Hello,

We are an orchard research group that runs fruit-thinning trials with growers. We need a satellite-guided trailer, towed behind a small farm vehicle, that paints lines on the ground wherever our map asks for thinning. We want ten a year. A small farm-equipment workshop will build them. It can't pay for press or injection tools, and it has one welder. Cost matters in the middling way: sturdy, nothing fancy.

It carries 200 litres of thinned paint at 1.1 kg a litre, and must survive being filled to the brim. Rough ground doubles the load in jolts, and hard braking pushes it forward with half its weight. We tow at up to 10 km/h. The vehicle has a 50 mm ball to ISO 1103, with its centre 350 to 420 mm above the ground.

To get down the rows it may be 1.4 m wide, 1.25 m high and 2.1 m long, with 150 mm of ground clearance. Empty, it should weigh under 110 kg. It must also stand level unhitched, with paint in it.

Each trial differs, so we want two lines, switched separately. Their width should be adjustable from 100 to 150 mm, and their spacing from 100 to 500 mm. A line should start within 0.3 m of its place on the map.

It must run for five hours on its own 12 V supply. We fill it from 20 litre cans, so the opening must be below 1 m, and we empty it after each day. It lives in sun, rain and paint.

The driver, and anyone standing beside the trailer, must each be able to stop the spraying; expect a 150 N slap there. Somebody will also step on the marking gear at the back, hitched or parked, so allow 600 N on it.

Regards,
The field trials team

---

**What the paint weighs, and where people step**

The working load is 200 litres, or 220 kg. My tank will hold about 327 litres to the brim, so the chassis load is 327 × 1.1 × 9.81 = 3,530 N; I use 3,600 N. Jolts double that, and braking adds 1,800 N forward. The other load that matters is a 600 N foot on the marking gear.

I want one axle. A second would add two wheels with hubs (14 kg), another beam (4 kg) and its stubs. That is more than my mass margin, and four fixed wheels scrub in every headland turn. With one axle the balance must be right. The axle sits 1,310 mm behind the ball, under the tank but a little behind the paint's centre. The battery goes on the drawbar. Moved back to the rear posts, its 42 N would take 42 × 1,040 / 1,310 = 33 N off the ball, and I estimate only 60 N there when empty. With 200 litres I estimate 280 N.

For the tank, a standing 200 litre drum is cheap, but its paint would sit about 0.7 m above the ground. A low, wide tank on the frame brings that to about 0.45 m. Welding it from sheet would leave seams that collect paint. I choose one rotationally moulded HDPE vessel with a 5 mm wall. Its mould is simple, though it is still the dearest tool here for ten tanks a year. The paint surface at 200 litres is level with the bottom of the filler basket, which gives the user a fill mark. The filler's rim is 877 mm up, and a step in the tank's front takes a can while filling. A sump in the floor leads to a drain tap at the left side.

**A frame from saw, laser and one welder**

The chassis is steel box section, mostly 50 mm square, sawn and welded, then galvanised. Closed tubes get vent holes for the zinc. Four bearers, 25 × 50 × 1.5 mm, carry the tank's floor with 183 mm between them. A quarter of the brim load is 900 N. I allow 2,000 N in a jolt. All of it at mid-span of the 644 mm bearer gives 322 N m and about 125 MPa, against 235 MPa yield.

The tank will vary from the mould and grow in the sun, so bolts must not locate it. Stops stand 4 mm off its walls and take the shoves. Four M8 bolts in wide holes only hold it down.

Each wheel carries at most (3,600 + 890) / 2 = 2,250 N standing level with nobody on it. A foot at one end of the marking gear adds about 700 N to one wheel, so nobody should step there while the tank is full to the brim. But somebody will, and 2,250 + 700 = 2,950 N is 301 kg. A 280 kg wheel would be 21 kg short, so I buy a kind of the same size rated at 310 kg; a wider tyre could rub on the tank. The hub is rated at 375 kg. The axle beam is 50 × 50 × 3 mm. From the wheel's middle to the side rail's outer face is 173 mm, so the beam sees 390 N m and about 50 MPa, doubled in a jolt, against the same 235 MPa. S355 stub axles are turned, welded into its ends and masked in the zinc bath. Their 25 mm journals start 34 mm from the wheel's middle and see 77 N m, which is also 50 MPa; doubled, that is under a third of their yield.

The drawbar is cranked up so that the ball sits at 385 mm, the middle of the allowed range. A jockey wheel on its nose parks the trailer level.

Two side frames of 1.5 mm box section rise from the chassis and are powder-coated. Bolts would crush such thin walls, so every bolt through them runs in a welded-in sleeve. Folded 3 mm aluminium plates close the rear and carry the pump.

**Two lines, set by hand**

A 25 degree flat fan gives a line 0.44 times as wide as the tip is high. Lines of 100 to 150 mm therefore need tips 225 to 340 mm up. I hang both nozzles on a cross rail, which is clamped to slotted aluminium profiles on the rear posts. Pinned holes 25 mm apart would change the line in 11 mm steps and rattle; the slot has no steps. A motor would add weight and wiring for a setting made once per trial. The travel puts the tips anywhere from 175 to 400 mm up.

The rail is a solid 20 mm bar of 6061-T6, free over 762 mm. A 600 N foot in its middle gives 600 × 762 / 4 = 114 N m and 146 MPa, taking the ends as hinged. A 16 mm bar would reach 284 MPa, past its yield of about 275 MPa. If the foot lands beside one end clamp, that clamp must hold nearly all 600 N by friction. At a coefficient of 0.15 it needs 4 kN, or 2 kN from each of its two M6 screws.

The nozzle carriers are split blocks on the rail. The tips can stand from 64 to 606 mm apart, between the point where the valves touch and the outer stops. The blocks are milled from flat bar, since ten sets a year don't pay for an extrusion die.

Each carrier holds its own solenoid valve right above the tip. One valve up at the regulator would leave over 0.7 m of tube to dribble after each line, and couldn't switch the lines separately. Pressure on the 2.5 mm seat at 2.9 bar is 1.4 N. The coil pulls 8 N, which leaves enough for a firm return spring.

**One pump that also stirs**

Two tips take about 2.2 l/min. I buy an 8.3 l/min diaphragm pump, because the surplus has work to do: 6 l/min returns through four 1.8 mm jets at 10 m/s and keeps the pigment moving. At 2.9 bar the pump delivers 40 W, which at 2,400 rpm is 0.16 N m before losses; its motor is rated for 0.2 N m. A check valve opens at 0.2 bar. From the filler's rim to the lowest tip is only 0.08 bar, so a broken spray tube can't siphon the tank. A strainer, a line filter and screens at the tips guard the small holes.

The spray tubes and coil leads hang with slack for the rail's whole travel. The battery, charging and cab leads are tied along the left upright, axle beam and drawbar.

**Knowing the place, and stopping**

The controller sits high on the left with its antenna on top, clear of the tank. A valve's 1.5 mm stroke at 75 mm/s takes 20 ms, which is 56 mm of ground at 10 km/h. There is no tilt sensor, and on a 10 degree side slope an antenna 1.08 m up shifts by about 0.19 m. That is most of the allowance.

A stop button faces out on the left side plate, in series with the driver's. Either one drops a relay that cuts pump and valves, and only the driver's start button brings it back. A 150 N slap bends the plate over the top rail's edge at about 65 MPa, against a yield of about 190 MPa, counting only the 95 mm of its width nearest the button.

With everything on, the trailer draws 7.7 A, so a 40 Ah battery lasts 5.2 hours.

**Building and servicing it**

The chassis is welded and galvanised first, then gets its coupling, jockey wheel and drain tap. The tank goes on with its fittings already in, followed by the battery. The side frames bolt on from outside, then the wheels, plates, pump and controls. The marking rail is made up on the bench and hung next; hoses and leads come last. For cleaning, the dip tube and agitator unscrew from above. The pump lifts off its studs.

**Against the brief**

- Width 1.27 m, height 1.11 m with the regulator knob wound out, length 1.85 m: met.
- Ground clearance: not yet certain: 157 mm under the raised jockey wheel with the ball at 350 mm, less a quarter of what the tyres sink. That keeps 150 mm up to a sink of 27 mm, to be measured with the tank full; if they sink further, the jockey wheel and the drain tap with its plate must be mounted higher. The tips stay higher than that in every setting that the brief needs.
- Empty mass: my first estimate is 80 kg, and adding up the pieces points to about 91 kg, without the prop legs, the second button, the wheel chocks and what the larger battery and the stronger tyres may add. Both are under 110 kg; to be weighed with all of these on.
- 200 litres, and the brim load with jolts: met for bearers, axle beam and stub axles by the sums above. The tank's walls and floor when brim-full, and its stops in hard braking, have still to be worked out. The drawbar in hard braking and the real fill level are to be tested.
- Ball: met at 385 mm. At 350 or 420 mm the trailer tilts 1.5 degrees and the tips move 13 mm, which the rail can take up.
- Two lines, switched separately: met, with a valve each. Line width: met, 78 to 177 mm, though both lines change together. Spacing: met, 64 to 606 mm.
- Lines within 0.3 m of the map: to be tested, on side slopes above all.
- Five hours at 12 V: 5.2 hours on paper with a new battery, but missed as it ages: five hours take 38.5 Ah, so a loss of 4% is enough. A larger battery must go in, and its room on the tray and its weight on the ball be worked out.
- Filler below 1 m and daily draining: met, 877 mm and a tap.
- Two ways to stop: met for anyone on the left. The cab lead has the circuit for the driver's button, but the console that holds it is not part of this trailer, so one must be supplied and tested with it. Missed on the right, where one has to walk round: a second button must go on that side, in series with the others. The regulator's hoses are in the way there, so its exact place has to be worked out. The slap: met on the left, and to be checked on the right once that button has its place.
- Standing level unhitched with paint in: met on level ground; there is no brake, so two wheel chocks must be added to the trailer for use elsewhere. The jockey wheel carries about 380 N of its 880 N.
- 600 N on the marking gear: met on the rail for strength, and for balance when hitched. A foot on a valve is to be tested. At the wheels, with the tank full to the brim, it is close: 301 kg on a wheel rated at 310 kg, with the prop legs, the larger battery and the other additions still to come on top. The sum must be done again with their weight, and a stronger wheel bought if it goes over. Missed when parked empty or half full: with the tank empty, 60 × 1,310 / 455 = 173 N on the rail lifts the nose. Fixed rear legs would catch on the ground, so the rear posts must get two prop legs, let down once the trailer is off the ball and level, and locked up before it is hitched, since the nose has to rise to clear the ball; a warning label on the rear plate is the reminder to lower them before anyone steps on the rail. Their strength has to be worked out, and so does the little that their weight takes off the ball.
- Middling cost: not costed, which has to be done before release. The tank mould is the item to watch.
- Sun, rain and paint: to be tested.

One more weakness is that nothing measures flow, so the driver must notice a blocked tip by eye.

The model below still has only one stop button, the 40 Ah battery, and no prop legs or wheel chocks. All these changes must be in it before I release it to the workshop.

design.py (build123d, millimetres) builds the pieces and their assembly, and ends with product, the parts list, where each made piece names the folder of its shop programs. Part 1 of 4:

FILE: design.py
"""Towed, satellite-guided trailer that paints marks on the orchard floor.

x is to the right as seen from behind, y forward, z up; y = 0 is the rear face of the corner posts.
"""

import functools
import math
from typing import NamedTuple

from build123d import *


UP, DOWN, RIGHT, LEFT, AHEAD, BACK = (0, 0, 1), (0, 0, -1), (1, 0, 0), (-1, 0, 0), (0, 1, 0), (0, -1, 0)
STANDING, HANGING = (Align.CENTER, Align.CENTER, Align.MIN), (Align.CENTER, Align.CENTER, Align.MAX)
SIDES = (-1, 1)  # left, right
CLEAR = {3: 3.2, 4: 4.5, 5: 5.5, 6: 6.6, 8: 9, 12: 13}  # clearance holes
PITCH = {3: 0.5, 4: 0.7, 5: 0.8, 6: 1, 8: 1.25, 10: 1.5, 12: 1.75}
G18, G14, G38, G34 = (9.73, 0.907), (13.16, 1.337), (16.66, 1.337), (26.44, 1.814)  # ISO 228 pipe threads: diameter, pitch
STEEL, AXLE_STEEL, STAINLESS = "mild steel S235", "structural steel S355", "stainless steel 304"
ALLOY, SHEET_ALLOY, PROFILE_ALLOY = "aluminium 6061-T6", "aluminium 5052-H32", "aluminium 6063-T6"

# Wheels: 17 inch turf tyres on 8 x 5.375 inch rims, four studs on a 101.6 circle
TYRE_D, TYRE_W, TYRE_WALL = 430, 180, 6
TREAD_DEEP, TREAD_PITCHES, TREAD_GROOVE = 6, 44, 6
TREAD_CROWN = [(0, 16), (3.5, 48), (16, 80)]  # fall from the crown, distance from the middle
BEAD_D, RIM_W, RIM_D, RIM_SHEET, RIM_BORE = 202, 136, 242, 2, 64.5
TRACK, AXLE_Y, AXLE_Z = 1090, 390, TYRE_D / 2
STUD_CIRCLE, STUDS, STUD_D, STUD_HOLE = 101.6, 4, 12, 12.5
NUT_CONE, DIMPLE_D, DIMPLE_H, WHEEL_NUT_H = 60, 24, 3, 16  # the nuts' cones seat in sprung dimples of the rim
HUB_D, HUB_L, HUB_WAIST = 64, 88, 46
FLANGE_D, FLANGE_T, FLANGE_FACE = 126, 10, 40
BEARING_BORE, BEARING_D, BEARING_T, CUP_W, CONE_W = 25, 52, 16.25, 13, 15  # 30205 taper roller bearing
CUP_SEAT, JOURNAL = BEARING_D - 0.04, BEARING_BORE - 0.02  # P7 for the cups, g6 for the cones
CONE_BACKS = (8, 78)  # from the hub's inner end
SEAL_LAND, SEAL_W = 35, 7
STUB_SHANK_D, STUB_SHANK_L, STUB_HOLLOW = 43, 70, (25, 50)  # clears the axle beam's raw bore, and is shut in behind its end plate
STUB_NECK_D, STUB_OUT, AXLE_PLATE_T, PLUG_WELD_D, PLUG_WELD_IN = 36, 12, 8, 12, 55  # welded all round at the plate, and by four plugs further in
STUB_THREAD, STUB_RELIEF, STUB_END = (20, 1.5), (17.7, 3.15), 100
SPLIT_PIN_D, SPLIT_PIN_AT, THRUST_WASHER_T = 4, 91.5, 3
HUB_X = TRACK / 2 - RIM_SHEET - FLANGE_FACE

# Chassis
TUBE, TUBE_R, VENT_D, VENT_IN = 50, 4, 10, 35  # vents let the zinc in and out
SIDE_FRAME_WALL = 1.5
# Sleeves bear their bolts' full preload; they are welded in a jig where a bolt crosses a tube, and dressed flush
SLEEVE_D, SLEEVE_WALL = {6: 10, 8: 14, 12: 20}, {6: 1.5, 8: 2.5, 12: 3.5}
SLEEVE_HOLE = {bolt: d + 0.25 for bolt, d in SLEEVE_D.items()}
FRAME_HALF, FRAME_L, FRONT_HALF, AXLE_HALF = 372, 955, 450, 465
FRAME_Z = AXLE_Z + TUBE
FRAME_TOP = FRAME_Z + TUBE / 2
BEARER_W, BEARERS_Y = 25, (88, 296, 504, 712)  # the tank's floor spans 183 between them
END_PLATE_T = 8  # caps the rear member
REAR_HALF = FRAME_HALF - END_PLATE_T
LUG_L, LUG_W, LUG_T, LUG_X, LUG_HOLE, LUG_HOLE_D = 48, 40, 4, 280, 28, 20
STOP_LEG, STOP_T, STOP_H, STOP_PLAY = 70, 3, 80, 4  # the stops lean with the tank's walls and leave it room to grow in the sun; they bear before its bolts do
STOP_PLATE_W, STOP_PLATE_T, STOP_PLATE_R, STOP_PLATE_LEGS = 70, 3, 3, (25, 32)  # legs: below and above the frame's top
REAR_STOP_X, SIDE_STOP_Y = 250, 238
HITCH_Y, HITCH_Z, BALL_D = 1700, 385, 50  # ISO 1103 ball, in the middle of its 350 to 420 above the ground
CRANK_Y, CRANK_ANGLE, NOSE_Z = 1160, 45, HITCH_Z - 7  # the drawbar is cranked up to it
NOSE_Y = CRANK_Y + (NOSE_Z - AXLE_Z) / math.tan(math.radians(CRANK_ANGLE))
NOSE_END, COUPLING_BOLTS_Y, COUPLING_T = HITCH_Y - 95, (HITCH_Y - 205, HITCH_Y - 130), 3
ROPE_LUG_Y = 1490  # takes the safety rope
LATCH_PIN, LATCH_TRAVEL = (-49, 8), 7

# Jockey wheel, drawn raised for towing; its own origin is the middle of its clamp
JOCKEY_Y, JOCKEY_OUT, JOCKEY_BOLTS, JOCKEY_FLANGE_T = 1405, 32, 80, 4
JOCKEY_D, JOCKEY_LEG_D, JOCKEY_DROP, JOCKEY_LIFT, JOCKEY_SCREW = 34, 29.8, 150, 130, (12, 3)
JOCKEY_WHEEL_D, JOCKEY_WHEEL_W, JOCKEY_AXLE = 150, 40, (-40, -120)
JOCKEY_BOLTS_Y = [JOCKEY_Y + s * JOCKEY_BOLTS / 2 for s in SIDES]

# Drain tap, under the left side rail ahead of the wheel
TAP_Y, TAP_Z, TAP_L, TAP_FLATS, TAP_BORE, TAP_BALL, TAP_STEM, TAP_H, TAP_REACH = 790, 205, 62, 32, 20, 28, 8, 48, 92
TAP_PLATE_W, TAP_PLATE_T, TAP_PLATE_LAP = 50, 3, 25

# Side frames and plates
POST_X, POST_FOOT, POST_TOP = FRAME_HALF + TUBE / 2, 238, 895
OUTER_X, TOP_RAIL_Z = POST_X + TUBE / 2, POST_TOP - TUBE / 2
UPRIGHT_FOOT = AXLE_Z + TUBE / 2 + 2
SHEET, SHEET_R = 3, 4  # rear and side plates, and the inside radius of bends in aluminium
PLATE_FOOT, PLATE_H, PLATE_RETURN, PLATE_SCREWS_Z = 610, 290, 52, (640, 820)
TAB_W, TAB_H, TAB_R = 154, 170, 8
PLATE_HOLE, PLATE_COLUMNS, PLATE_ROWS = 6, (84, 142, 234), (40, 147, 257)
TAB_HOLES, TAB_HOLE = [(-67, 428), (0, 433), (67, 428), (0, 367)], 5
WARNING_LABEL, WARNING_Z = (130, 60, 0.3), 700  # on the rear plate, above the marking rail
STOP_Y, STOP_Z, STOP_FIXING = 248, 952, 66  # the stop button faces out from the left side plate
SIDE_PLATE_Y, SIDE_PLATE_L, SIDE_PLATE_FOOT, SIDE_PLATE_H, SIDE_PLATE_CUT = 58, 225, 850, 160, 18
SHELF_Y, SHELF_Z, SHELF_W, SHELF_T = 205, 844, 120, 3  # the strainer turns clear of its front lip
SHELF_LIP, SHELF_EAR, SHELF_NOTCH, SHELF_SCREWS = 22, 41, 4, 70
PUMP_STUD = (5, 25)  # clinched in the shelf, so that the pump comes off from above
ARM_L, ARM_W, ARM_T, ARM_HOLE = 34, 24, 4, 24

# Tank: one open vessel; its own origin is the middle of the floor's rear edge.
# It is filled to the basket's floor, 200 l; the room above takes slosh and foam, and the chassis bears it full to the brim.
TANK_Y, TANK_WALL, TANK_H, TANK_PARTING, TANK_L = 55, 5, 542, 280, 905
TANK_SIDE = [(402, 0, 55), (368, 280, 200), (368, 377, 25), (450, 445, 60), (450, TANK_L, 60)]  # plan: x, y, corner radius
TANK_DRAFT, TANK_EDGE = (5, 1.5), (15, 40)  # below and above the parting
FLOOR_IN = TANK_PARTING * math.tan(math.radians(TANK_DRAFT[0]))  # how far the walls' feet stand inside the plan
ROOF_BREAK, ROOF_FALL, ROOF_R = 625, 7, 400
STEP_W, STEP_Y, STEP_Z, STEP_DRAFT, STEP_R, STEP_RIM_R = 620, 625, 305, 4, (60, 25), 15  # stiffens the front, and takes a can while filling
SUMP_Y, SUMP_W, SUMP_L, SUMP_DEEP, SUMP_DRAFT, SUMP_R = 545, 320, 140, 40, 15, (45, 12)  # under the filler
ARCH_X, ARCH_H, ARCH_SPAN, ARCH_R = FRAME_HALF - TUBE - STOP_PLATE_T - STOP_PLAY, 95, (145, 665), 60  # over the side rails
LABEL_X, LABEL_Z, LABEL_PROUD = (-325, -136), (246, 325), 1.5
BEAD_Y, BEAD_Z, BEAD_L, BEAD_W, BEAD_DEEP = (110, 220), (365, 445), 560, 50, 4  # stiffen roof and rear wall
BASKET_SEAT, BASKET_DEEP, LID_SEAL_T, LID_SEAL_GAP = 189, 285, 3, 2.4
NECK_AT, NECK_D, NECK_H, NECK_BORE, NECK_HOLE, NECK_PITCH = (130, 470), 200, 45, 184, 194, 6
BOSS_FLANGE, BOSS_T, PORT_HOLE, FOOT_H = 48, 10, 34, 16  # spin-welded ports, and feet that don't pierce the floor
SUCTION_AT, RETURN_AT, DRAIN_AT = (-30, SUMP_Y - 10), (285, 470), (-100, SUMP_Y)
DIP_HEX_H, SUCTION_GAP = 16, 3
JET_Z, JET_D, JET_ANGLES = 25, 1.8, (90, 150, 210, 270)  # a jet toward each corner of the floor: 10 m/s at 6 l/min
FEET_AT = [(s * LUG_X, y - TANK_Y + BEARER_W / 2 + LUG_HOLE) for y in (BEARERS_Y[0], BEARERS_Y[-1]) for s in SIDES]

# Marking head
PROFILE, PROFILE_FOOT, PROFILE_L, PROFILE_BORE = 45, 226, 330, 10
SLOT_W, SLOT_LIP, SLOT_DEEP, SLOT_INSIDE = 10, 4.5, 13.5, 20  # slot 10 of the 45 series
PROFILE_SCREWS_Z, HEAD_HOLE = (250, 535), 11
RAIL_D, RAIL_L, RAIL_Z = 20, 850, 325
CLAMP_W, CLAMP_H, CLAMP_T, CLAMP_GAP, CLAMP_SCREWS, CLAMP_CHAMFER = 32, 50, 20, 1, 34, 2
CARRIER_H, VALVE_SCREWS = 74, 60
RAIL_Y = -PROFILE - CLAMP_T - CLAMP_GAP / 2
NOZZLE_X, RAIL_STOP_X = 52, 335
VALVE_W, VALVE_H, COIL_Z, COIL_REACH, VALVE_SEAT, VALVE_LIFT = 28, 84, 22, 50, -4.5, 1.5
VALVE_Y = RAIL_Y - CLAMP_GAP / 2 - CLAMP_T - VALVE_W / 2
NOZZLE_L = 63
SLOT_BAR_W, SLOT_BAR_T = 19, 6
TIP_Z = RAIL_Z - VALVE_H / 2 - NOZZLE_L

# Pump and plumbing
PUMP_AT, PUMP_AXIS_H = (5, SHELF_Y), 47
PUMP_FEET, PUMP_FEET_X, PUMP_PORT = (57, 82), -48, (45, 56)
PUMP_Z = SHELF_Z + SHELF_T + PUMP_AXIS_H
REGULATOR_AT, REGULATOR_W, REGULATOR_H = (OUTER_X + SHEET + 18, 135, 1035), 36, 40
GAUGE_Y, INLET_Y, OUTLET_Y = 50, 115, -24  # from the knob's axis
KNOB_THREAD, KNOB_TRAVEL, RELIEF_SPRING_Z = (28, 1.5), 3, (20, 42)
FILTER_AT, FILTER_D, FILTER_L, FILTER_OUT, FILTER_CLIP_Z = (478, 385, 735), 32, 105, (50, 137), 795
HOSE_D, DRAIN_HOSE_D, SPRAY_TUBE_D, TAPE_W, TAPE_SPAN = 19, 25, 8, 25, 23


class Fitting(NamedTuple):
    """The sizes that the straight and the elbow tail of one hose share."""

    thread: tuple
    hose: float
    waterway: float
    flats: float
    hex_h: float
    length: float
    thread_l: float
    block: float
    elbow_h: float
    elbow_l: float
    elbow_thread_l: float


FEED_FITTING = Fitting(G38, 13, 10, 19, 7, 35, 8, 18, 10.8, 29, 11.5)
DRAIN_FITTING = Fitting(G34, 19, 16, 32, 9, 43, 15, 28, 16.8, 42, 15)
CHECK_FITTING = FEED_FITTING._replace(flats=22, hex_h=20, length=48)

# Controller: its own z points away from the side plate, its y up
BOX_AT, BOX_W, BOX_H, BOX_D, BOX_WALL, BOX_R = (-OUTER_X - SHEET, 136, 987), 150, 156, 30, 4, 8
BOX_FIXING, LID_SCREWS, LID_POST_D, LID_DEPTHS, LID_WALL, LID_SEAT = 120, (134, 140), 14, (22, 6), 3, 3
GASKET_T, GASKET_GAP, LID_COLLAR_D = 3, 2, 7.5  # the lid's collars stop it with the foam squeezed by a third
GLANDS_X, GLAND_Z, GLAND_HOLE, ANTENNA_X = (-50, -30, -10, 10, 30, 50), 16, 12.4, -39
WIRE_D, WIRE_PAIR, LEAD_D = 3.4, 4, 7  # two thin leads side by side in a twin gland; the sheathed leads
BOARD_W, BOARD_H, BOARD_T, BOARD_R, BOARD_Y, BOARD_Z = 118, 112, 1.6, 3, 10, 13
BOARD_HOLES = [(-54, -51), (54, -51), (0, -33), (-54, 51), (54, 51)]
TERMINALS = {"battery": -41, "pump": -25, "valves": -10, "stop": 2.5, "cab": 20, "data": 41}  # along the board's lower edge
TERMINAL_Y, ANTENNA_SOCKET = -49, (-39, 48)
INSERTS = {3: 5, 4: 8, 5: 7}  # thread: length

# Battery: it stands on the drawbar, so that the hitch bears 60 N (7%) with the tank empty and 280 N (9%) with 200 l
BATTERY, BATTERY_Y, POLES = (195, 130, 160), 1040, (75, 42)  # U1 case
POLE_D, POLE_L, POLE_PROUD = 16, 16, 4
HOOD_H, HOOD_SKIRT, HOOD_WALL, HOOD_PLAY, HOOD_RIB = 42, 15, 2.5, 0.5, 5
HOOD_GLANDS_Y, HOOD_GLAND_Z, SWITCH_THREAD = (28, 50), 27, (22, 1.5)
HOOD_HALF = BATTERY[0] / 2 + HOOD_PLAY + HOOD_WALL
TRAY_T, TRAY_R, TRAY_L, TRAY_LIP, TRAY_PLAY = 2, 2, 270, 25, 1.5
STRAP_T, STRAP_R, STRAP_W, STRAP_BOLTS, STRAP_PLAY = 2, 2, 30, 246, 0.5
PAD_L, PAD_T, PAD_GAP = 120, 8, 5.5  # foam under the strap
STRAP_H = BATTERY[2] + HOOD_H + PAD_GAP
TRAY_Z = AXLE_Z + TUBE / 2
BATTERY_Z = TRAY_Z + TRAY_T


class Section(NamedTuple):
    """A length of steel box section along z. holes: (z, face, diameter, through both walls); bevels: of its two ends."""

    length: float
    wall: float
    holes: list
    width: float = TUBE
    bevels: tuple = (0, 0)


def vents(length, inset=VENT_IN):
    return [(z, (0, -1, 0), VENT_D, False) for z in (inset, length - inset)]


SIDE_RAIL_L, BEARER_L, DRAWBAR_START = FRAME_L - 2 * TUBE, 2 * (FRAME_HALF - TUBE), AXLE_Y + TUBE / 2
REAR_MEMBER = Section(2 * REAR_HALF, 2.5, vents(2 * REAR_HALF))
SIDE_RAIL = Section(SIDE_RAIL_L, 2, vents(SIDE_RAIL_L) + [(AXLE_Y - TUBE, RIGHT, SLEEVE_HOLE[8], True)])
FRONT_MEMBER = Section(2 * FRONT_HALF, 2, [])
BEARER = Section(BEARER_L, 1.5, vents(BEARER_L), BEARER_W)
BEAM_L, MITRE = 2 * (AXLE_HALF - AXLE_PLATE_T), CRANK_ANGLE / 2
AXLE_BEAM = Section(BEAM_L, 3, vents(BEAM_L, STUB_SHANK_L + VENT_IN) + [(z, face, PLUG_WELD_D, True) for z in (PLUG_WELD_IN, BEAM_L - PLUG_WELD_IN) for face in (RIGHT, AHEAD)])
DRAWBAR = Section(CRANK_Y - DRAWBAR_START, 2, vents(CRANK_Y - DRAWBAR_START), bevels=(0, -MITRE))
DRAWBAR_NECK = Section(math.hypot(NOSE_Y - CRANK_Y, NOSE_Z - AXLE_Z), 2, [], bevels=(MITRE, MITRE))
DRAWBAR_NOSE = Section(NOSE_END - NOSE_Y, 2, [(y - NOSE_Y, RIGHT, SLEEVE_HOLE[bolt], True) for bolt, ys in ((8, JOCKEY_BOLTS_Y), (12, COUPLING_BOLTS_Y)) for y in ys], bevels=(-MITRE, 0))
POST = Section(POST_TOP - POST_FOOT, SIDE_FRAME_WALL, [
    (FRAME_Z - POST_FOOT, RIGHT, SLEEVE_HOLE[8], True),
    *[(z - POST_FOOT, RIGHT, SLEEVE_HOLE[6], True) for z in PLATE_SCREWS_Z],
    *[(z - POST_FOOT, AHEAD, SLEEVE_HOLE[6], True) for z in PROFILE_SCREWS_Z],
])
UPRIGHT = Section(POST_TOP - TUBE - UPRIGHT_FOOT, SIDE_FRAME_WALL, [(FRAME_Z - UPRIGHT_FOOT, RIGHT, SLEEVE_HOLE[8], True)])
TOP_RAIL = Section(AXLE_Y + TUBE / 2 - TUBE, SIDE_FRAME_WALL, [(SHELF_Y - TUBE + s * SHELF_SCREWS / 2, RIGHT, SLEEVE_HOLE[6], True) for s in SIDES])


def at(point, z_dir=UP, x_dir=None):
    """The place with its z along z_dir."""
    return Location(Plane(point, x_dir or (AHEAD if abs(z_dir[0]) > 0.9 else RIGHT), z_dir))


def rod(start, direction, d, length, mode=Mode.ADD):
    """Adds a round bar, or cuts a bore, in the part that is being built."""
    add(Solid.make_cylinder(d / 2, length, Plane(start, z_dir=direction)), mode=mode)


def bore(start, direction, d, length):
    rod(start, direction, d, length, Mode.SUBTRACT)


def turned(*points):
    """The half section (r, z) of a round piece."""
    return Plane.XZ * Face(Wire.make_polygon(points))


def hexagon(flats, z, height):
    """A hexagon with its corners turned off."""
    corner = flats / math.sqrt(3)
    with BuildPart(mode=Mode.PRIVATE) as prism:
        with BuildSketch(Plane.XY.offset(z)):
            RegularPolygon(corner, 6)
        extrude(amount=height)
        lip, drop = 0.48 * flats, 0.06 * flats
        revolve(turned((0, z), (lip, z), (corner + 0.1, z + drop), (corner + 0.1, z + height - drop), (lip, z + height), (0, z + height)), Axis.Z, mode=Mode.INTERSECT)
    return prism.part


def channel(half, height, thickness, radius):
    """The section of a folded U: outside half width, outside height, open toward +y."""
    with BuildSketch(mode=Mode.PRIVATE) as section:
        for inset, mode in ((0, Mode.ADD), (thickness, Mode.SUBTRACT)):
            with Locations((0, inset)):
                RectangleRounded(2 * (half - inset), 4 * height, radius + thickness - inset, align=(Align.CENTER, Align.MIN), mode=mode)
        Rectangle(2 * half, height, align=(Align.CENTER, Align.MIN), mode=Mode.INTERSECT)
    return section.sketch


# ---------------------------------------------------------------- chassis and side frames


def box_section(section):
    with BuildPart() as tube:
        with BuildSketch(Plane.XY.offset(-TUBE)):
            RectangleRounded(section.width, TUBE, TUBE_R)
            RectangleRounded(section.width - 2 * section.wall, TUBE - 2 * section.wall, TUBE_R - section.wall, mode=Mode.SUBTRACT)
        extrude(amount=section.length + 2 * TUBE)
        for z, bevel, keep in zip((0, section.length), section.bevels, (Keep.TOP, Keep.BOTTOM)):
            split(bisect_by=Plane((0, 0, z), RIGHT, Vector(UP).rotate(Axis.X, bevel)), keep=keep)
        for z, face, d, through in section.holes:
            bore(Vector(face) * TUBE + (0, 0, z), -Vector(face), d, 2 * TUBE if through else TUBE)
    return tube.part


def make_rear_member():
    return box_section(REAR_MEMBER)


def make_side_rail():
    return box_section(SIDE_RAIL)


def make_front_member():
    return box_section(FRONT_MEMBER)


def make_bearer():
    return box_section(BEARER)


def make_axle_beam():
    return box_section(AXLE_BEAM)


def make_drawbar():
    return box_section(DRAWBAR)


def make_drawbar_neck():
    return box_section(DRAWBAR_NECK)


def make_drawbar_nose():
    return box_section(DRAWBAR_NOSE)


def make_post():
    return box_section(POST)


def make_upright():
    return box_section(UPRIGHT)


def make_top_rail():
    return box_section(TOP_RAIL)


def sleeve(bolt):
    with BuildPart() as tube:
        Cylinder(SLEEVE_D[bolt] / 2, TUBE, align=STANDING)
        Hole(SLEEVE_D[bolt] / 2 - SLEEVE_WALL[bolt])
    return tube.part


def make_coupling_sleeve():
    return sleeve(12)


def make_large_sleeve():
    return sleeve(8)


def make_small_sleeve():
    return sleeve(6)


def tube_cap(thickness, hole_d):
    with BuildPart() as plate:
        with BuildSketch():
            RectangleRounded(TUBE, TUBE, TUBE_R)
        extrude(amount=thickness)
        Hole(hole_d / 2)
    return plate.part


def make_end_plate():
    return tube_cap(END_PLATE_T, 8)  # M8, for the post


def make_axle_plate():
    return tube_cap(AXLE_PLATE_T, STUB_NECK_D + 0.3)


def eared(length, width, thickness, hole_at, hole_d):
    """A tab that is welded on by its edge at x = 0."""
    with BuildPart() as tab:
        with BuildSketch() as outline:
            Rectangle(length, width, align=(Align.MIN, Align.CENTER))
            fillet(outline.vertices().group_by(Axis.X)[-1], width / 4)
            with Locations((hole_at, 0)):
                Circle(hole_d / 2, mode=Mode.SUBTRACT)
        extrude(amount=thickness)
    return tab.part


def make_tank_lug():
    return eared(LUG_L, LUG_W, LUG_T, LUG_HOLE, LUG_HOLE_D)  # the wide hole takes up the scatter of weldment and moulding, and leaves the shoves to the stops


def make_filter_arm():
    return eared(ARM_L, ARM_W, ARM_T, ARM_HOLE, CLEAR[6])


def make_tap_plate():
    drop = FRAME_Z - TUBE / 2 + TAP_PLATE_LAP - TAP_Z
    return eared(drop + TAP_PLATE_W / 2, TAP_PLATE_W, TAP_PLATE_T, drop, G34[0] + 0.56)


LEAN = math.tan(math.radians(TANK_DRAFT[0]))


def make_tank_stop():
    """Both ends are cut aslant, so that it leans with the tank's corner."""
    with BuildPart() as stop:
        with BuildSketch(Plane.XY.offset(-STOP_H)):
            Polygon((0, 0), (STOP_LEG, 0), (STOP_LEG, STOP_T), (STOP_T, STOP_T), (STOP_T, STOP_LEG), (0, STOP_LEG), align=None)
        extrude(amount=3 * STOP_H)
        for z, keep in ((0, Keep.TOP), (STOP_H, Keep.BOTTOM)):
            split(bisect_by=Plane((0, 0, z), z_dir=(LEAN, LEAN, 1)), keep=keep)
    return stop.part


def make_stop_plate():
    """Its face toward the tank lies on z = 0 and the frame's top at y = 0; the upper leg is bent away from the tank."""
    (below, above), t = STOP_PLATE_LEGS, STOP_PLATE_T
    hinge = Axis((0, 0, t + STOP_PLATE_R), RIGHT)
    with BuildPart() as plate:
        Box(STOP_PLATE_W, below, t, align=(Align.CENTER, Align.MAX, Align.MIN))
        root = plate.faces().sort_by(Axis.Y)[-1]
        revolve(root, hinge, TANK_DRAFT[0])
        extrude(root.rotate(hinge, TANK_DRAFT[0]), above)
        fillet([e for e in plate.edges() if abs(e.length - t) < 0.01 and abs(e.center().Y) > 10], 2 * t)
    return plate.part


def make_tube_plug(wall):
    with BuildPart() as plug:
        with BuildSketch():
            RectangleRounded(TUBE, TUBE, TUBE_R)
        extrude(amount=5)
        fillet(plug.edges().group_by(Axis.Z)[-1], 2)
        with BuildSketch():
            RectangleRounded(TUBE - 6, TUBE - 6, 2)
        extrude(amount=-17)
        with BuildSketch(*[Plane.XY.offset(-z) for z in (4, 9, 14)]):  # ribs, as the tube bends them
            RectangleRounded(TUBE - 2 * wall, TUBE - 2 * wall, TUBE_R - wall)
        extrude(amount=-1.2)
        Box(TUBE - 10, TUBE - 10, 17, align=HANGING, mode=Mode.SUBTRACT)
    return plug.part


PLATE_HOLES = [(s * x, z, PLATE_HOLE) for s in SIDES for x in PLATE_COLUMNS for z in PLATE_ROWS]
PLATE_HOLES += [(x, z, TAB_HOLE) for x, z in TAB_HOLES]


def plate_face(half):
    """The rear plate seen from behind, with its tab and holes."""
    with BuildSketch(mode=Mode.PRIVATE) as face:
        Rectangle(2 * half, PLATE_H, align=(Align.CENTER, Align.MIN))
        Rectangle(TAB_W, PLATE_H + TAB_H, align=(Align.CENTER, Align.MIN))
        fillet([v for v in face.vertices() if abs(v.X) < TAB_W and v.Y > 1], TAB_R)
        for x, z, d in PLATE_HOLES:
            with Locations((x, z)):
                Circle(d / 2, mode=Mode.SUBTRACT)
    return face.sketch


def make_rear_plate():
    with BuildPart() as plate:
        extrude(channel(OUTER_X + SHEET, PLATE_RETURN + SHEET, SHEET, SHEET_R), PLATE_H + TAB_H, UP)
        extrude(Plane.XZ * plate_face(OUTER_X + TUBE), 2 * TUBE, both=True, mode=Mode.INTERSECT)
        for z in PLATE_SCREWS_Z:
            bore((-OUTER_X - TUBE, SHEET + TUBE / 2, z - PLATE_FOOT), RIGHT, CLEAR[6], 2 * (OUTER_X + TUBE))
    return plate.part


def make_warning_label():
    width, height, thickness = WARNING_LABEL
    with BuildPart() as label:
        with BuildSketch():
            RectangleRounded(width, height, 5)
        extrude(amount=thickness)
    return label.part


def make_side_plate():
    with BuildPart() as plate:
        with BuildSketch() as outline:
            Rectangle(SIDE_PLATE_L, SIDE_PLATE_H, align=Align.MIN)
            chamfer(outline.vertices().group_by(Axis.Y)[-1], SIDE_PLATE_CUT)
            fillet(outline.vertices(), 5)
        extrude(amount=SHEET)
        with Locations((SHELF_Y - SIDE_PLATE_Y, TOP_RAIL_Z - SIDE_PLATE_FOOT)), GridLocations(SHELF_SCREWS, 0, 2, 1):
            Hole(CLEAR[6] / 2)
        with Locations((BOX_AT[1] - SIDE_PLATE_Y, BOX_AT[2] - SIDE_PLATE_FOOT)), GridLocations(BOX_FIXING, 0, 2, 1):
            Hole(CLEAR[5] / 2)  # controller on the left, regulator on the right
        with Locations((STOP_Y - SIDE_PLATE_Y, STOP_Z - SIDE_PLATE_FOOT)), GridLocations(0, STOP_FIXING, 1, 2):
            Hole(CLEAR[4] / 2)  # stop button, on the left
    return plate.part


SHELF_LIP_HALF, SHELF_EAR_HALF = (half - SHELF_T - SHEET_R - SHELF_NOTCH for half in (FRAME_HALF, SHELF_W / 2))
PUMP_HOLES = [(PUMP_AT[0] + PUMP_FEET_X + a * PUMP_FEET[0] / 2, b * PUMP_FEET[1] / 2) for a in SIDES for b in SIDES]


def make_pump_shelf():
    with BuildPart() as shelf:
        extrude(Plane.YZ * channel(SHELF_W / 2, SHELF_LIP, SHELF_T, SHEET_R), SHELF_LIP_HALF, both=True)
        extrude(Plane.XZ * channel(FRAME_HALF, SHELF_EAR, SHELF_T, SHEET_R), SHELF_EAR_HALF, both=True)
        with Locations(*PUMP_HOLES):
            Hole(PUMP_STUD[0] / 2)
        for s in SIDES:
            bore((-OUTER_X, s * SHELF_SCREWS / 2, TOP_RAIL_Z - SHELF_Z), RIGHT, CLEAR[6], 2 * OUTER_X)
    return shelf.part


TRAY_HALF, STRAP_HALF = BATTERY[1] / 2 + TRAY_PLAY + TRAY_T, HOOD_HALF + STRAP_PLAY


def make_battery_tray():
    with BuildPart() as tray:
        extrude(Plane.YZ * channel(TRAY_HALF, TRAY_LIP, TRAY_T, TRAY_R), TRAY_L / 2, both=True)
        with GridLocations(STRAP_BOLTS, 0, 2, 1):
            Hole(CLEAR[6] / 2)
    return tray.part


def make_battery_strap():
    foot, top, outer = TRAY_L / 2, STRAP_H, STRAP_HALF + STRAP_T
    with BuildPart() as strap:
        with BuildSketch(Plane.XZ) as hat:
            Polygon((0, top), (STRAP_HALF, top), (STRAP_HALF, 0), (foot, 0), (foot, STRAP_T), (outer, STRAP_T), (outer, top + STRAP_T), (0, top + STRAP_T), align=None)
            for corner, radius in (((STRAP_HALF, top), STRAP_R), ((outer, STRAP_T), STRAP_R), ((STRAP_HALF, 0), STRAP_R + STRAP_T), ((outer, top + STRAP_T), STRAP_R + STRAP_T)):
                fillet(hat.vertices().sort_by_distance(corner)[0], radius)
            mirror(about=Plane.YZ)
        extrude(amount=STRAP_W / 2, both=True)
        with GridLocations(STRAP_BOLTS, 0, 2, 1):
            Hole(CLEAR[6] / 2)
    return strap.part


def make_battery_hood():
    """z = 0 is the battery's top; the rib under the strap bears on it."""
    long, wide = (size + 2 * HOOD_PLAY for size in BATTERY[:2])
    with BuildPart() as hood:
        with BuildSketch(Plane.XY.offset(-HOOD_SKIRT)):
            RectangleRounded(long + 2 * HOOD_WALL, wide + 2 * HOOD_WALL, 6 + HOOD_WALL)
        extrude(amount=HOOD_SKIRT + HOOD_H)
        fillet(hood.edges().group_by(Axis.Z)[-1], 4)
        offset(amount=-HOOD_WALL, openings=hood.faces().sort_by(Axis.Z)[0])
        Box(long + HOOD_WALL, HOOD_RIB, HOOD_H - HOOD_WALL + 0.5, align=STANDING)
        bore((0, POLES[1], HOOD_H), DOWN, SWITCH_THREAD[0] + 0.4, 2 * HOOD_WALL)
        for y in HOOD_GLANDS_Y:
            bore((-HOOD_HALF, y, HOOD_GLAND_Z), RIGHT, GLAND_HOLE, 2 * HOOD_WALL)
    return hood.part


def make_battery_pad():
    with BuildPart() as pad:
        with BuildSketch():
            RectangleRounded(PAD_L, STRAP_W, 3)
        extrude(amount=PAD_T)
    return pad.part


# ---------------------------------------------------------------- hitch


def make_tow_ball():
    with BuildPart() as ball:
        Sphere(BALL_D / 2)
        revolve(turned((0, 0), (13.5, 0), (13.5, -45), (22, -55), (22, -62), (11, -62), (11, -100), (0, -100)), Axis.Z)
    return ball.part


def make_coupling_head():
    roof, tail = NOSE_Z + TUBE / 2 - HITCH_Z, COUPLING_BOLTS_Y[0] - HITCH_Y - 25
    with BuildPart() as head:
        extrude(Plane((0, 0, roof + COUPLING_T), RIGHT, AHEAD) * channel(TUBE / 2 + COUPLING_T, 46, COUPLING_T, 3), tail, AHEAD)
        with Locations((0, -15, -12)):
            Box(2 * TUBE, 70, 30, align=HANGING, mode=Mode.SUBTRACT)  # the neck of the ball swings here
        Sphere(BALL_D / 2 + 4.5, 0, 90, align=STANDING)
        Cylinder(BALL_D / 2 + 4.5, 12, align=HANGING)
        Sphere(BALL_D / 2 + 0.04, mode=Mode.SUBTRACT)
        Cylinder(BALL_D / 2 + 0.04, 30, align=HANGING, mode=Mode.SUBTRACT)
        with Locations((0, -35, 0)):
            Box(30.4, 40, 40, align=HANGING, mode=Mode.SUBTRACT)  # for the jaw
        with Locations((0, -55, 0)):
            Box(30.4, 40, 40, align=STANDING, mode=Mode.SUBTRACT)  # for the handle
        rod((-TUBE / 2 - 5, *LATCH_PIN), RIGHT, 8, TUBE + 10)
        for y in COUPLING_BOLTS_Y:
            bore((-TUBE, y - HITCH_Y, NOSE_Z - HITCH_Z), RIGHT, CLEAR[12], 2 * TUBE)
    return head.part


def make_coupling_latch():
    """Handle and jaw, shut, as one piece"""
    with BuildPart() as latch:
        with BuildSketch(Plane.YZ) as lever:
            Polygon((-19, -14), (-19, -3), (-34, -3), (-37, 16), (-46, 52), (-165, 52), (-165, 42), (-58, 42), (-55, 2), (-38, -14), align=None)
            fillet(lever.vertices().group_by(Axis.Y)[-1], 6)
        extrude(amount=15, both=True)
        Sphere(BALL_D / 2 + 0.04, mode=Mode.SUBTRACT)
        with BuildSketch(Plane.YZ):
            with Locations((LATCH_PIN[0] + LATCH_TRAVEL / 2, LATCH_PIN[1])):
                SlotCenterToCenter(LATCH_TRAVEL, 8.1)
        extrude(amount=TUBE, both=True, mode=Mode.SUBTRACT)
    return latch.part


JOCKEY_COLLAR, JOCKEY_FOOT, JOCKEY_TOP = JOCKEY_D + 8, -TUBE / 2 - 8, TUBE / 2 + JOCKEY_DROP + 12


def make_jockey_clamp():
    with BuildPart() as clamp:
        with Locations((-JOCKEY_OUT, 0, 0)):
            Box(JOCKEY_FLANGE_T, JOCKEY_BOLTS + 28, TUBE - 2 * TUBE_R, align=(Align.MIN, Align.CENTER, Align.CENTER))
            Box(JOCKEY_OUT, 24, TUBE - 2 * TUBE_R, align=(Align.MIN, Align.CENTER, Align.CENTER))
        Cylinder(JOCKEY_COLLAR / 2, TUBE)
        rod((0, 0, 0), RIGHT, 20, 33)
        bore((0, 0, 0), RIGHT, 10, 33)
        Hole(JOCKEY_D / 2 + 0.1)
        for s in SIDES:
            bore((-JOCKEY_OUT, s * JOCKEY_BOLTS / 2, 0), RIGHT, CLEAR[8], JOCKEY_FLANGE_T)
    return clamp.part


def make_jockey_lock():
    """The clamp's screw with its tommy bar; the tip bears on the tube."""
    with BuildPart() as lock:
        rod((JOCKEY_D / 2, 0, 0), RIGHT, 10, 26)
        rod((JOCKEY_D / 2 + 26, 0, 0), RIGHT, 16, 18)
        rod((JOCKEY_D / 2 + 35, 0, -45), UP, 8, 90)
    return lock.part


def make_jockey_tube():
    """Its two collars end its travel in the clamp."""
    r, collar, inside, cap = JOCKEY_D / 2, JOCKEY_COLLAR / 2, JOCKEY_LEG_D / 2 + 0.1, TUBE / 2 + JOCKEY_DROP
    with BuildPart() as tube:
        revolve(turned((inside, JOCKEY_FOOT), (collar, JOCKEY_FOOT), (collar, -TUBE / 2), (r, -TUBE / 2), (r, cap), (collar, cap), (collar, JOCKEY_TOP),
                       (0, JOCKEY_TOP), (0, JOCKEY_TOP - 4), (inside, JOCKEY_TOP - 4)), Axis.Z)
        Hole(JOCKEY_SCREW[0] / 2 + 0.1)
    return tube.part


def make_jockey_leg():
    """Inner tube with its nut, fork and axle; its swivel is left out"""
    (trail, axle), half, top = JOCKEY_AXLE, JOCKEY_WHEEL_W / 2 + 0.5, JOCKEY_TOP - 15
    with BuildPart() as leg:
        with BuildSketch(Plane.YZ) as cheek:
            Polygon((22, JOCKEY_FOOT), (-26, JOCKEY_FOOT), (trail - 16, axle - 14), (trail + 8, axle - 14), align=None)
            fillet(cheek.vertices().group_by(Axis.Y)[0], 8)
        extrude(amount=half + 3, both=True)
        with Locations((0, 0, JOCKEY_FOOT - 4)):
            Box(2 * half, JOCKEY_WHEEL_D, JOCKEY_WHEEL_D, align=HANGING, mode=Mode.SUBTRACT)
        rod((-half - 7, trail, axle), RIGHT, 12, 2 * half + 14)
        rod((0, 0, JOCKEY_FOOT), UP, JOCKEY_LEG_D, top - JOCKEY_FOOT)
        bore((0, 0, JOCKEY_FOOT), UP, JOCKEY_LEG_D - 4, top - JOCKEY_FOOT - 12)
        bore((0, 0, top), DOWN, JOCKEY_SCREW[0] + 0.2, 12)
    return leg.part


def make_jockey_crank():
    with BuildPart() as crank:
        rod((0, 0, JOCKEY_TOP), DOWN, JOCKEY_SCREW[0], JOCKEY_LIFT + 40)
        rod((0, 0, JOCKEY_TOP - 4.2), DOWN, 24, 6)  # thrust collar
        rod((0, 0, JOCKEY_TOP), UP, 20, 16)
        rod((0, 0, JOCKEY_TOP + 9), BACK, 10, 90)
        rod((0, -90, JOCKEY_TOP + 2), UP, 22, 60)
        fillet(crank.edges().group_by(Axis.Z)[-1], 8)
    return crank.part


def make_jockey_wheel():
    r, half = JOCKEY_WHEEL_D / 2, JOCKEY_WHEEL_W / 2
    with BuildPart() as wheel:
        revolve(turned((6.1, 0), (6.1, half), (14, half), (16, 4), (r - 24, 4), (r - 20, half), (r, half), (r, 0)), Axis.Z)
        fillet(wheel.edges().filter_by(GeomType.CIRCLE).group_by(Axis.Z)[-1].sort_by(SortBy.RADIUS)[-1], 10)
        mirror(about=Plane.XY)
    return wheel.part


# ---------------------------------------------------------------- wheels: z runs outward from the hub's inner end

STUB_ROOT = AXLE_HALF - HUB_X  # the outer face of the axle's end plate
STUB_SHOULDER = STUB_ROOT - AXLE_PLATE_T
JOURNAL_END = CONE_BACKS[1] - 1
CUP_BACKS = (CONE_BACKS[0] + BEARING_T, CONE_BACKS[1] - BEARING_T)
STUB_PROFILE = [
    (STUB_SHANK_D / 2 - 1, STUB_SHOULDER - STUB_SHANK_L), (STUB_SHANK_D / 2, STUB_SHOULDER - STUB_SHANK_L + 1), (STUB_SHANK_D / 2, STUB_SHOULDER),
    (STUB_NECK_D / 2, STUB_SHOULDER), (STUB_NECK_D / 2, STUB_ROOT + STUB_OUT),
    (SEAL_LAND / 2, STUB_ROOT + 2 * STUB_OUT), (SEAL_LAND / 2, CONE_BACKS[0] - 1.5), (SEAL_LAND / 2 - 0.7, CONE_BACKS[0]),
    (JOURNAL / 2, CONE_BACKS[0]), (JOURNAL / 2, JOURNAL_END - 1), (JOURNAL / 2 - 1, JOURNAL_END),
    (STUB_RELIEF[0] / 2, JOURNAL_END), (STUB_RELIEF[0] / 2, JOURNAL_END + STUB_RELIEF[1]), (STUB_THREAD[0] / 2, JOURNAL_END + STUB_RELIEF[1]),
    (STUB_THREAD[0] / 2, STUB_END - 1.2), (STUB_THREAD[0] / 2 - 1.2, STUB_END),
]
HUB_LEAD = 0.8  # lead-in of the seats and the wheel's pilot


def make_stub_axle():
    with BuildPart() as stub:
        revolve(turned((0, STUB_PROFILE[0][1]), *STUB_PROFILE, (0, STUB_END)), Axis.Z)
        bore((0, 0, STUB_PROFILE[0][1]), UP, *STUB_HOLLOW)
        bore((0, STUB_THREAD[0], SPLIT_PIN_AT), BACK, SPLIT_PIN_D, 2 * STUB_THREAD[0])
    return stub.part


def make_hub():
    with BuildPart() as hub:
        Cylinder(HUB_D / 2, HUB_L, align=STANDING)
        with Locations((0, 0, FLANGE_FACE)):
            Cylinder(FLANGE_D / 2, FLANGE_T, align=HANGING)
        bore((0, 0, 0), UP, HUB_WAIST, HUB_L)
        bore((0, 0, 0), UP, CUP_SEAT, CUP_BACKS[0])
        bore((0, 0, HUB_L), DOWN, CUP_SEAT, HUB_L - CUP_BACKS[1])
        rounds = hub.edges().filter_by(GeomType.CIRCLE)
        chamfer(rounds.group_by(Axis.Z)[0] + rounds.group_by(Axis.Z)[-1] + rounds.group_by(SortBy.RADIUS)[-1], HUB_LEAD)
        with PolarLocations(STUD_CIRCLE / 2, STUDS, 45):
            Hole(STUD_HOLE / 2)
    return hub.part


def race(z):
    """The radius of the cup's raceway, z from its back."""
    return 20.5 + z * math.tan(math.radians(14))


def make_bearing_cup():
    with BuildPart() as cup:
        revolve(turned((race(0), 0), (BEARING_D / 2 - 1, 0), (BEARING_D / 2, 1), (BEARING_D / 2, CUP_W), (race(CUP_W), CUP_W)), Axis.Z)
    return cup.part


def make_bearing_cone():
    nose, low, high, r = BEARING_T - CONE_W, 2.7, 12.6, BEARING_BORE / 2
    with BuildPart() as cone:
        revolve(turned((r, nose), (16, nose), (16, 3.8), (race(low) - 0.02, low), (race(high) - 0.02, high), (19.2, 13.7), (19.2, BEARING_T), (r + 1, BEARING_T),
                       (r, BEARING_T - 1)), Axis.Z)
    return cone.part


def make_hub_seal():
    r, big = SEAL_LAND / 2, BEARING_D / 2
    with BuildPart() as seal:
        revolve(turned((big - 0.6, 0), (big, 0.7), (big, SEAL_W - 0.7), (big - 0.6, SEAL_W), (big - 2.3, SEAL_W), (big - 2.3, 2), (r + 2.1, 2), (r + 2.4, 6.4),
                       (r + 1.6, 6.4), (r, 5), (r + 1.3, 1.8), (r, 0.6), (r + 1.5, 0)), Axis.Z)
    return seal.part


def make_slotted_nut():
    with BuildPart() as nut:
        add(hexagon(30, 0, 8))
        Cylinder(14, 13, align=STANDING)
        Hole(STUB_THREAD[0] / 2)
        with Locations((0, 0, 8)), PolarLocations(0, 3):
            Box(4.5, 40, 6, align=STANDING, mode=Mode.SUBTRACT)
    return nut.part


def make_split_pin():
    """As supplied; its legs are bent round the nut."""
    with BuildPart() as pin:
        rod((0, 15.5, 0), BACK, 3.6, 36)
        with Locations((0, 17.5, 0)):
            Torus(2.6, 0.95)
    return pin.part


def make_dust_cap():
    r = BEARING_D / 2 + 0.1  # its thin skirt springs into the hub
    with BuildPart() as cap:
        revolve(turned((0, 20), (r, 20), (r, -6), (0, -6)), Axis.Z)
        fillet(cap.edges().group_by(Axis.Z)[-1], 11)
        offset(amount=-0.8, openings=cap.faces().sort_by(Axis.Z)[0])
        revolve(turned((r - 0.4, 0), (r + 2.5, 0), (r + 2.5, 0.8), (r - 0.4, 0.8)), Axis.Z)
    return cap.part


def make_wheel_stud():
    with BuildPart() as stud:
        knurl, r = STUD_HOLE / 2 + 0.04, STUD_D / 2
        revolve(turned((0, -4), (9, -4), (9, 0), (knurl, 0), (knurl, FLANGE_T - 1), (r, FLANGE_T - 0.5), (r, 31), (r - 1, 32), (0, 32)), Axis.Z)
    return stud.part


def nut_cone(low, high):
    """The cone between wheel nut and rim, from the wheel's middle plane outward."""
    slope = math.tan(math.radians(NUT_CONE / 2))
    return turned((0, low), *[(CLEAR[12] / 2 + (z - 1) * slope, z) for z in (low, high)], (0, high))


def make_wheel_nut():
    """z = 0 is the middle of the wheel."""
    shoulder = RIM_SHEET + DIMPLE_H + 0.5
    with BuildPart() as nut:
        add(hexagon(19, shoulder, WHEEL_NUT_H + 1.5 - shoulder))
        revolve(nut_cone(1.5, shoulder), Axis.Z)
        Hole(STUD_D / 2)
    return nut.part


def make_rim():
    """Two pressed dishes back to back; z = 0 is the middle of the wheel."""
    seat, side, lip, t = BEAD_D / 2, RIM_W / 2, RIM_D / 2, RIM_SHEET
    tyre_side = [(RIM_BORE / 2, 0), (69, 0), (84, 20), (87, 40), (seat, 47), (seat, side), (lip - 5, side), (lip, side + 5)]
    open_side = [(lip - 1.4, side + 6.4), (lip - 5.8, side + t), (seat - t, side + t), (seat - t, 48.2), (85.2, 41.3), (82.1, 20.8), (68, t), (RIM_BORE / 2, t)]
    with BuildPart() as rim:
        revolve(turned(*tyre_side, *open_side), Axis.Z)
        mirror(about=Plane.XY)
        with PolarLocations(STUD_CIRCLE / 2, STUDS, 45):
            Cone(DIMPLE_D / 2 + 3, DIMPLE_D / 2 - 1, RIM_SHEET + DIMPLE_H, align=STANDING)
            Hole(CLEAR[12] / 2)
            add(Solid.revolve(nut_cone(1, 2 * DIMPLE_H), 360, Axis.Z), mode=Mode.SUBTRACT)
        rod((-84, 0, 30), (0.6, 0, 0.8), 8, 28)  # the valve
    return rim.part


def tyre_section(wall):
    """The carcass under the tread, or the air inside a wall of that thickness."""
    seat, side = BEAD_D / 2, RIM_W / 2 - wall
    crown = [(TYRE_D / 2 - TREAD_DEEP - wall - drop, z - wall * z / TYRE_W) for drop, z in TREAD_CROWN]
    with BuildSketch(Plane.XZ, mode=Mode.PRIVATE) as section:
        with BuildLine():
            Polyline((seat, 0), (seat, side), (RIM_D / 2 - 4, side))
            ThreePointArc((RIM_D / 2 - 4, side), (160, TYRE_W / 2 - wall), crown[-1])
            Polyline(*reversed(crown), (crown[0][0], 0))
            mirror(about=Plane.XZ)
        make_face()
    return section.sketch


def tread_rib(start, end, stagger):
    """A ring of chevron blocks between two points (r, z) of the crown."""
    start, end = (Vector(r, 0, z) for r, z in (start, end))
    along, half = (end - start).normalized(), (end - start).length / 2
    a, b, out = start + along * 2, end - along * 2, Vector(along.Z, 0, -along.X)
    zigzag = [(-4, -half - 2), (4, 0), (-4, half + 2)]
    with BuildPart(mode=Mode.PRIVATE) as groove:
        with BuildSketch(Plane((start + end) / 2 - out * (TREAD_DEEP - 1), AHEAD, out)):
            Polygon(*[(u + TREAD_GROOVE / 2, v) for u, v in zigzag], *[(u - TREAD_GROOVE / 2, v) for u, v in reversed(zigzag)], align=None)
        extrude(amount=2 * TREAD_DEEP)
    with BuildPart(mode=Mode.PRIVATE) as rib:
        revolve(turned((a.X, a.Z), (b.X, b.Z), (b.X - TREAD_DEEP - 2, b.Z), (a.X - TREAD_DEEP - 2, a.Z)), Axis.Z)
        with PolarLocations(0, TREAD_PITCHES, 360 * stagger / TREAD_PITCHES):
            add(groove.part, mode=Mode.SUBTRACT)
    return rib.part


def make_tyre():
    crown = [(TYRE_D / 2 - drop, s * z) for s in SIDES for drop, z in TREAD_CROWN[::s]]
    with BuildPart() as tyre:
        revolve(tyre_section(0), Axis.Z)
        revolve(tyre_section(TYRE_WALL), Axis.Z, mode=Mode.SUBTRACT)
        add([tread_rib(start, end, 0.5 - 0.2 * (k % 2)) for k, (start, end) in enumerate(zip(crown, crown[1:]))])
    return tyre.part


# ---------------------------------------------------------------- tank


def tank_plan(inset):
    corners = TANK_SIDE + [(-x, y, r) for x, y, r in reversed(TANK_SIDE)]
    with BuildSketch(mode=Mode.PRIVATE) as plan:
        Polygon(*[c[:2] for c in corners], align=None)
        for x, y, r in corners:
            fillet(plan.vertices().sort_by_distance((x, y, 0))[0], r)
        if inset:
            offset(amount=-inset)
    return plan.sketch


def tank_arch(inset):
    rear, front = ARCH_SPAN
    with BuildPart(mode=Mode.PRIVATE) as arch:
        with BuildSketch(Plane((ARCH_X - inset, 0, 0), AHEAD, Vector(RIGHT).rotate(Axis.Y, TANK_DRAFT[0]))) as outline:
            Polygon((rear - 70, -ARCH_H), (front + 70, -ARCH_H), (front, ARCH_H), (rear, ARCH_H), align=None)
            fillet(outline.vertices().group_by(Axis.Y)[-1], ARCH_R)
            if inset:
                offset(amount=inset, kind=Kind.INTERSECTION)
        extrude(amount=200, dir=RIGHT)
        fillet(arch.faces().sort_by(Axis.X)[0].edges().filter_by(lambda e: e.center().Z > -ARCH_H / 2), 15 + inset)
        mirror(about=Plane.YZ)
    return arch.part


def tank_step(inset):
    corner, root = STEP_R
    with BuildPart(mode=Mode.PRIVATE) as step:
        with BuildSketch(Plane.XY.offset(STEP_Z - inset)):
            with Locations((0, STEP_Y - inset)):
                RectangleRounded(STEP_W + 2 * inset, TANK_L, corner + inset, align=(Align.CENTER, Align.MIN))
        extrude(amount=TANK_H - STEP_Z + 20, taper=-STEP_DRAFT)
        fillet(step.edges().group_by(Axis.Z)[0], root + inset)
    return step.part


def tank_sump(inset):
    corner, edge = SUMP_R
    with BuildPart(mode=Mode.PRIVATE) as sump:
        with BuildSketch(Plane((0, SUMP_Y, inset), RIGHT, DOWN)):
            RectangleRounded(SUMP_W - 1.5 * inset, SUMP_L - 1.5 * inset, corner - 0.75 * inset)
        extrude(amount=SUMP_DEEP, taper=SUMP_DRAFT)
        fillet(sump.edges().group_by(Axis.Z)[0], edge - inset)
    return sump.part

@functools.cache
def tank_body(inset):
    """All that lies at least so far inside the mould's face."""
    plan, fall = Pos(0, 0, TANK_PARTING) * tank_plan(inset), math.tan(math.radians(ROOF_FALL))
    with BuildPart(mode=Mode.PRIVATE) as body:
        extrude(plan, TANK_H - TANK_PARTING + 10, taper=TANK_DRAFT[1])
        extrude(plan.rotate(Axis((0, 0, TANK_PARTING), AHEAD), 180), TANK_PARTING - inset, taper=TANK_DRAFT[0])
        with BuildSketch(Plane.YZ) as roof:
            Polygon((-50, TANK_H), (ROOF_BREAK, TANK_H), (ROOF_BREAK + 400, TANK_H - 400 * fall), (ROOF_BREAK + 400, TANK_H + 50), (-50, TANK_H + 50), align=None)
            fillet(roof.vertices().sort_by_distance((ROOF_BREAK, TANK_H, 0))[0], ROOF_R)
            if inset:
                offset(amount=inset)
        extrude(amount=500, both=True, mode=Mode.SUBTRACT)
        walls = [f for f in body.faces() if f.bounding_box().size.Z > 100]
        fillet({e for f in walls for e in f.edges() if e.bounding_box().min.Z > TANK_H - 60}, TANK_EDGE[1] - inset)
        fillet(body.edges().group_by(Axis.Z)[0], TANK_EDGE[0] - inset)
        add(tank_arch(inset), mode=Mode.SUBTRACT)
        fillet(body.edges(Select.NEW), 12 - inset)
        add(tank_step(inset), mode=Mode.SUBTRACT)
        fillet(body.edges(Select.NEW), STEP_RIM_R - inset)
        add(tank_sump(inset))
        fillet(body.faces().filter_by(Plane.XY).sort_by(Axis.Z)[1].inner_wires()[0].edges(), 8 + inset)
        with BuildSketch(Plane.XY.offset(TANK_H - inset - BEAD_DEEP)):
            with Locations(*[(0, y) for y in BEAD_Y]):
                SlotOverall(BEAD_L + inset / 2, BEAD_W + inset / 2)
        extrude(amount=BEAD_DEEP + 1, taper=-65, mode=Mode.SUBTRACT)
        rear_wall = Plane((0, 0, TANK_PARTING), RIGHT, Vector(BACK).rotate(Axis.X, -TANK_DRAFT[1]))
        with BuildSketch(rear_wall.offset(-inset - BEAD_DEEP)):
            with Locations(*[(0, z - TANK_PARTING) for z in BEAD_Z]):
                SlotOverall(BEAD_L + inset / 2, BEAD_W / 2 + inset / 2)
        extrude(amount=BEAD_DEEP + 1, taper=-65, mode=Mode.SUBTRACT)
        with BuildSketch(Plane.XZ.offset(LABEL_PROUD - inset)):
            with Locations((sum(LABEL_X) / 2, sum(LABEL_Z) / 2)):
                Rectangle(LABEL_X[1] - LABEL_X[0] - inset / 2, LABEL_Z[1] - LABEL_Z[0] - inset / 2)
        extrude(amount=-9, taper=-58)
    return body.part


def make_tank():
    with BuildPart() as tank:
        add(tank_body(0))
        add(tank_body(TANK_WALL), mode=Mode.SUBTRACT)
        bore((*NECK_AT, TANK_H), DOWN, NECK_HOLE, 2 * TANK_WALL)
        for spot in (SUCTION_AT, RETURN_AT):
            bore((*spot, TANK_H), DOWN, PORT_HOLE, 2 * TANK_WALL)
        bore((*DRAIN_AT, -SUMP_DEEP), UP, PORT_HOLE, 2 * TANK_WALL)
    return tank.part


def make_filler_neck():
    """z = 0 is its top."""
    r, inside, pilot = NECK_D / 2, NECK_BORE / 2, NECK_HOLE / 2 - 0.05
    with BuildPart() as neck:
        revolve(turned((inside, -2), (BASKET_SEAT / 2, -2), (BASKET_SEAT / 2, 0), (r - 1, 0), (r, -2), (r, BOSS_T - NECK_H), (r + 12, BOSS_T - NECK_H), (r + 12, -NECK_H), (pilot, -NECK_H),
                       (pilot, -NECK_H - TANK_WALL), (inside, -NECK_H - TANK_WALL)), Axis.Z)
    return neck.part


def make_tank_lid():
    """z = 0 is the top of the neck."""
    r = NECK_D / 2
    with BuildPart() as lid:
        revolve(turned((0, 4), (NECK_BORE / 2, 4), (NECK_BORE / 2, LID_SEAL_GAP), (r, LID_SEAL_GAP), (r, -28), (r + 5, -28), (r + 5, 8), (r - 8, 14), (0, 16)), Axis.Z)
        with Locations((0, 0, -28)), PolarLocations(r + 6, 16):
            Box(6, 9, 34, align=STANDING)  # grips
        Hole(8)
    return lid.part


def make_lid_seal():
    with BuildPart() as seal:
        Cylinder(NECK_D / 2, LID_SEAL_T, align=STANDING)
        Hole(NECK_BORE / 2)
    return seal.part


def make_lid_vent():
    with BuildPart() as vent:
        revolve(turned((2, 4), (8, 4), (8, 16), (42, 16), (42, 24), (36, 29), (0, 29), (0, 22), (2, 22)), Axis.Z)
        bore((-45, 0, 20), RIGHT, 3, 90)
    return vent.part


def make_basket():
    r, flange = NECK_BORE / 2 - 0.4, BASKET_SEAT / 2 - 0.3
    with BuildPart() as basket:
        revolve(turned((0, -BASKET_DEEP), (r - 14, -BASKET_DEEP), (r, -2), (flange, -2), (flange, 0), (r - 1.5, 0), (r - 15.5, 2 - BASKET_DEEP), (0, 2 - BASKET_DEEP)), Axis.Z)
        with Locations((0, 0, -BASKET_DEEP)), GridLocations(8, 0, 11, 1):
            Box(1.5, 90, 6, mode=Mode.SUBTRACT)  # the mesh
    return basket.part


def make_tank_foot():
    with BuildPart() as foot:
        Cylinder(BOSS_FLANGE / 2 - 3, FOOT_H, align=STANDING)
        bore((0, 0, FOOT_H), DOWN, 8, 13)
    return foot.part


def make_tank_port():
    with BuildPart() as port:
        Cylinder(BOSS_FLANGE / 2, BOSS_T, align=STANDING)
        Cylinder(PORT_HOLE / 2 - 0.05, TANK_WALL, align=HANGING)
        Hole(G34[0] / 2)
    return port.part


DIP_THREAD_L = 14


def tank_tube(length):
    """Screws into a port from above, so that it comes out for cleaning; z = 0 is the port's top."""
    with BuildPart(mode=Mode.PRIVATE) as tube:
        add(hexagon(32, 0, DIP_HEX_H))
        Cylinder(G34[0] / 2, DIP_THREAD_L, align=HANGING)
        Cylinder(8, length, align=HANGING)
        rod((0, 0, -length), UP, 22, 24)
        bore((0, 0, DIP_HEX_H), DOWN, 12, DIP_HEX_H + length - 2)
        bore((0, 0, DIP_HEX_H), DOWN, G38[0], 14)
    return tube.part


def make_dip_tube():
    """Its screen lies wholly in the sump."""
    length = BOSS_T + TANK_H + SUMP_DEEP - TANK_WALL - SUCTION_GAP
    with BuildPart() as tube:
        add(tank_tube(length))
        with Locations(*[(s * 8, 0, z - length) for s in SIDES for z in range(4, 21, 4)]):
            Box(12, 24, 2, mode=Mode.SUBTRACT)
    return tube.part


def make_agitator():
    depth = BOSS_T + TANK_H - JET_Z
    with BuildPart() as tube:
        add(tank_tube(depth + 8))
        for angle in JET_ANGLES:
            bore((0, 0, -depth), Vector(RIGHT).rotate(Axis.Z, angle), JET_D, 12)
    return tube.part


TAP_THREAD_L, TAP_NECK = 14, 32


def make_drain_tap():
    """The pipe runs along x through the origin; the stem points up."""
    with BuildPart() as body:
        Cylinder(TAP_BALL / 2 + 2.5, TAP_L - 2 * TAP_THREAD_L - 1, rotation=(0, 90, 0))
        chamfer(body.edges().filter_by(GeomType.CIRCLE), 1.5)
        Cylinder(TAP_STEM / 2 + 3.5, TAP_NECK, align=STANDING)
        for s in SIDES:
            with Locations(at((s * TAP_L / 2, 0, 0), (-s, 0, 0))):
                add(hexagon(TAP_FLATS, 0, TAP_THREAD_L + 1))
            bore((s * TAP_L / 2, 0, 0), (-s, 0, 0), G34[0], TAP_THREAD_L)
        bore((-TAP_L / 2, 0, 0), RIGHT, TAP_BORE, TAP_L)
        Sphere(TAP_BALL / 2 + 0.15, mode=Mode.SUBTRACT)
        bore((0, 0, 0), UP, TAP_STEM + 0.2, TAP_H)
    return body.part


def make_tap_handle():
    """Ball, stem and lever; its bore and the lever lie along x."""
    low = TAP_NECK + 0.3
    with BuildPart() as handle:
        Sphere(TAP_BALL / 2)
        Cylinder(TAP_STEM / 2, low + 8, align=STANDING)
        bore((-TAP_L / 2, 0, 0), RIGHT, TAP_BORE, TAP_L)
        with BuildSketch(Plane.XZ):
            Polygon((-8, low), (12, low), (26, TAP_H - 5), (TAP_REACH, TAP_H - 5), (TAP_REACH, TAP_H), (26, TAP_H), (11, low + 3), (-8, low + 3), align=None)
        extrude(amount=8, both=True)
    return handle.part
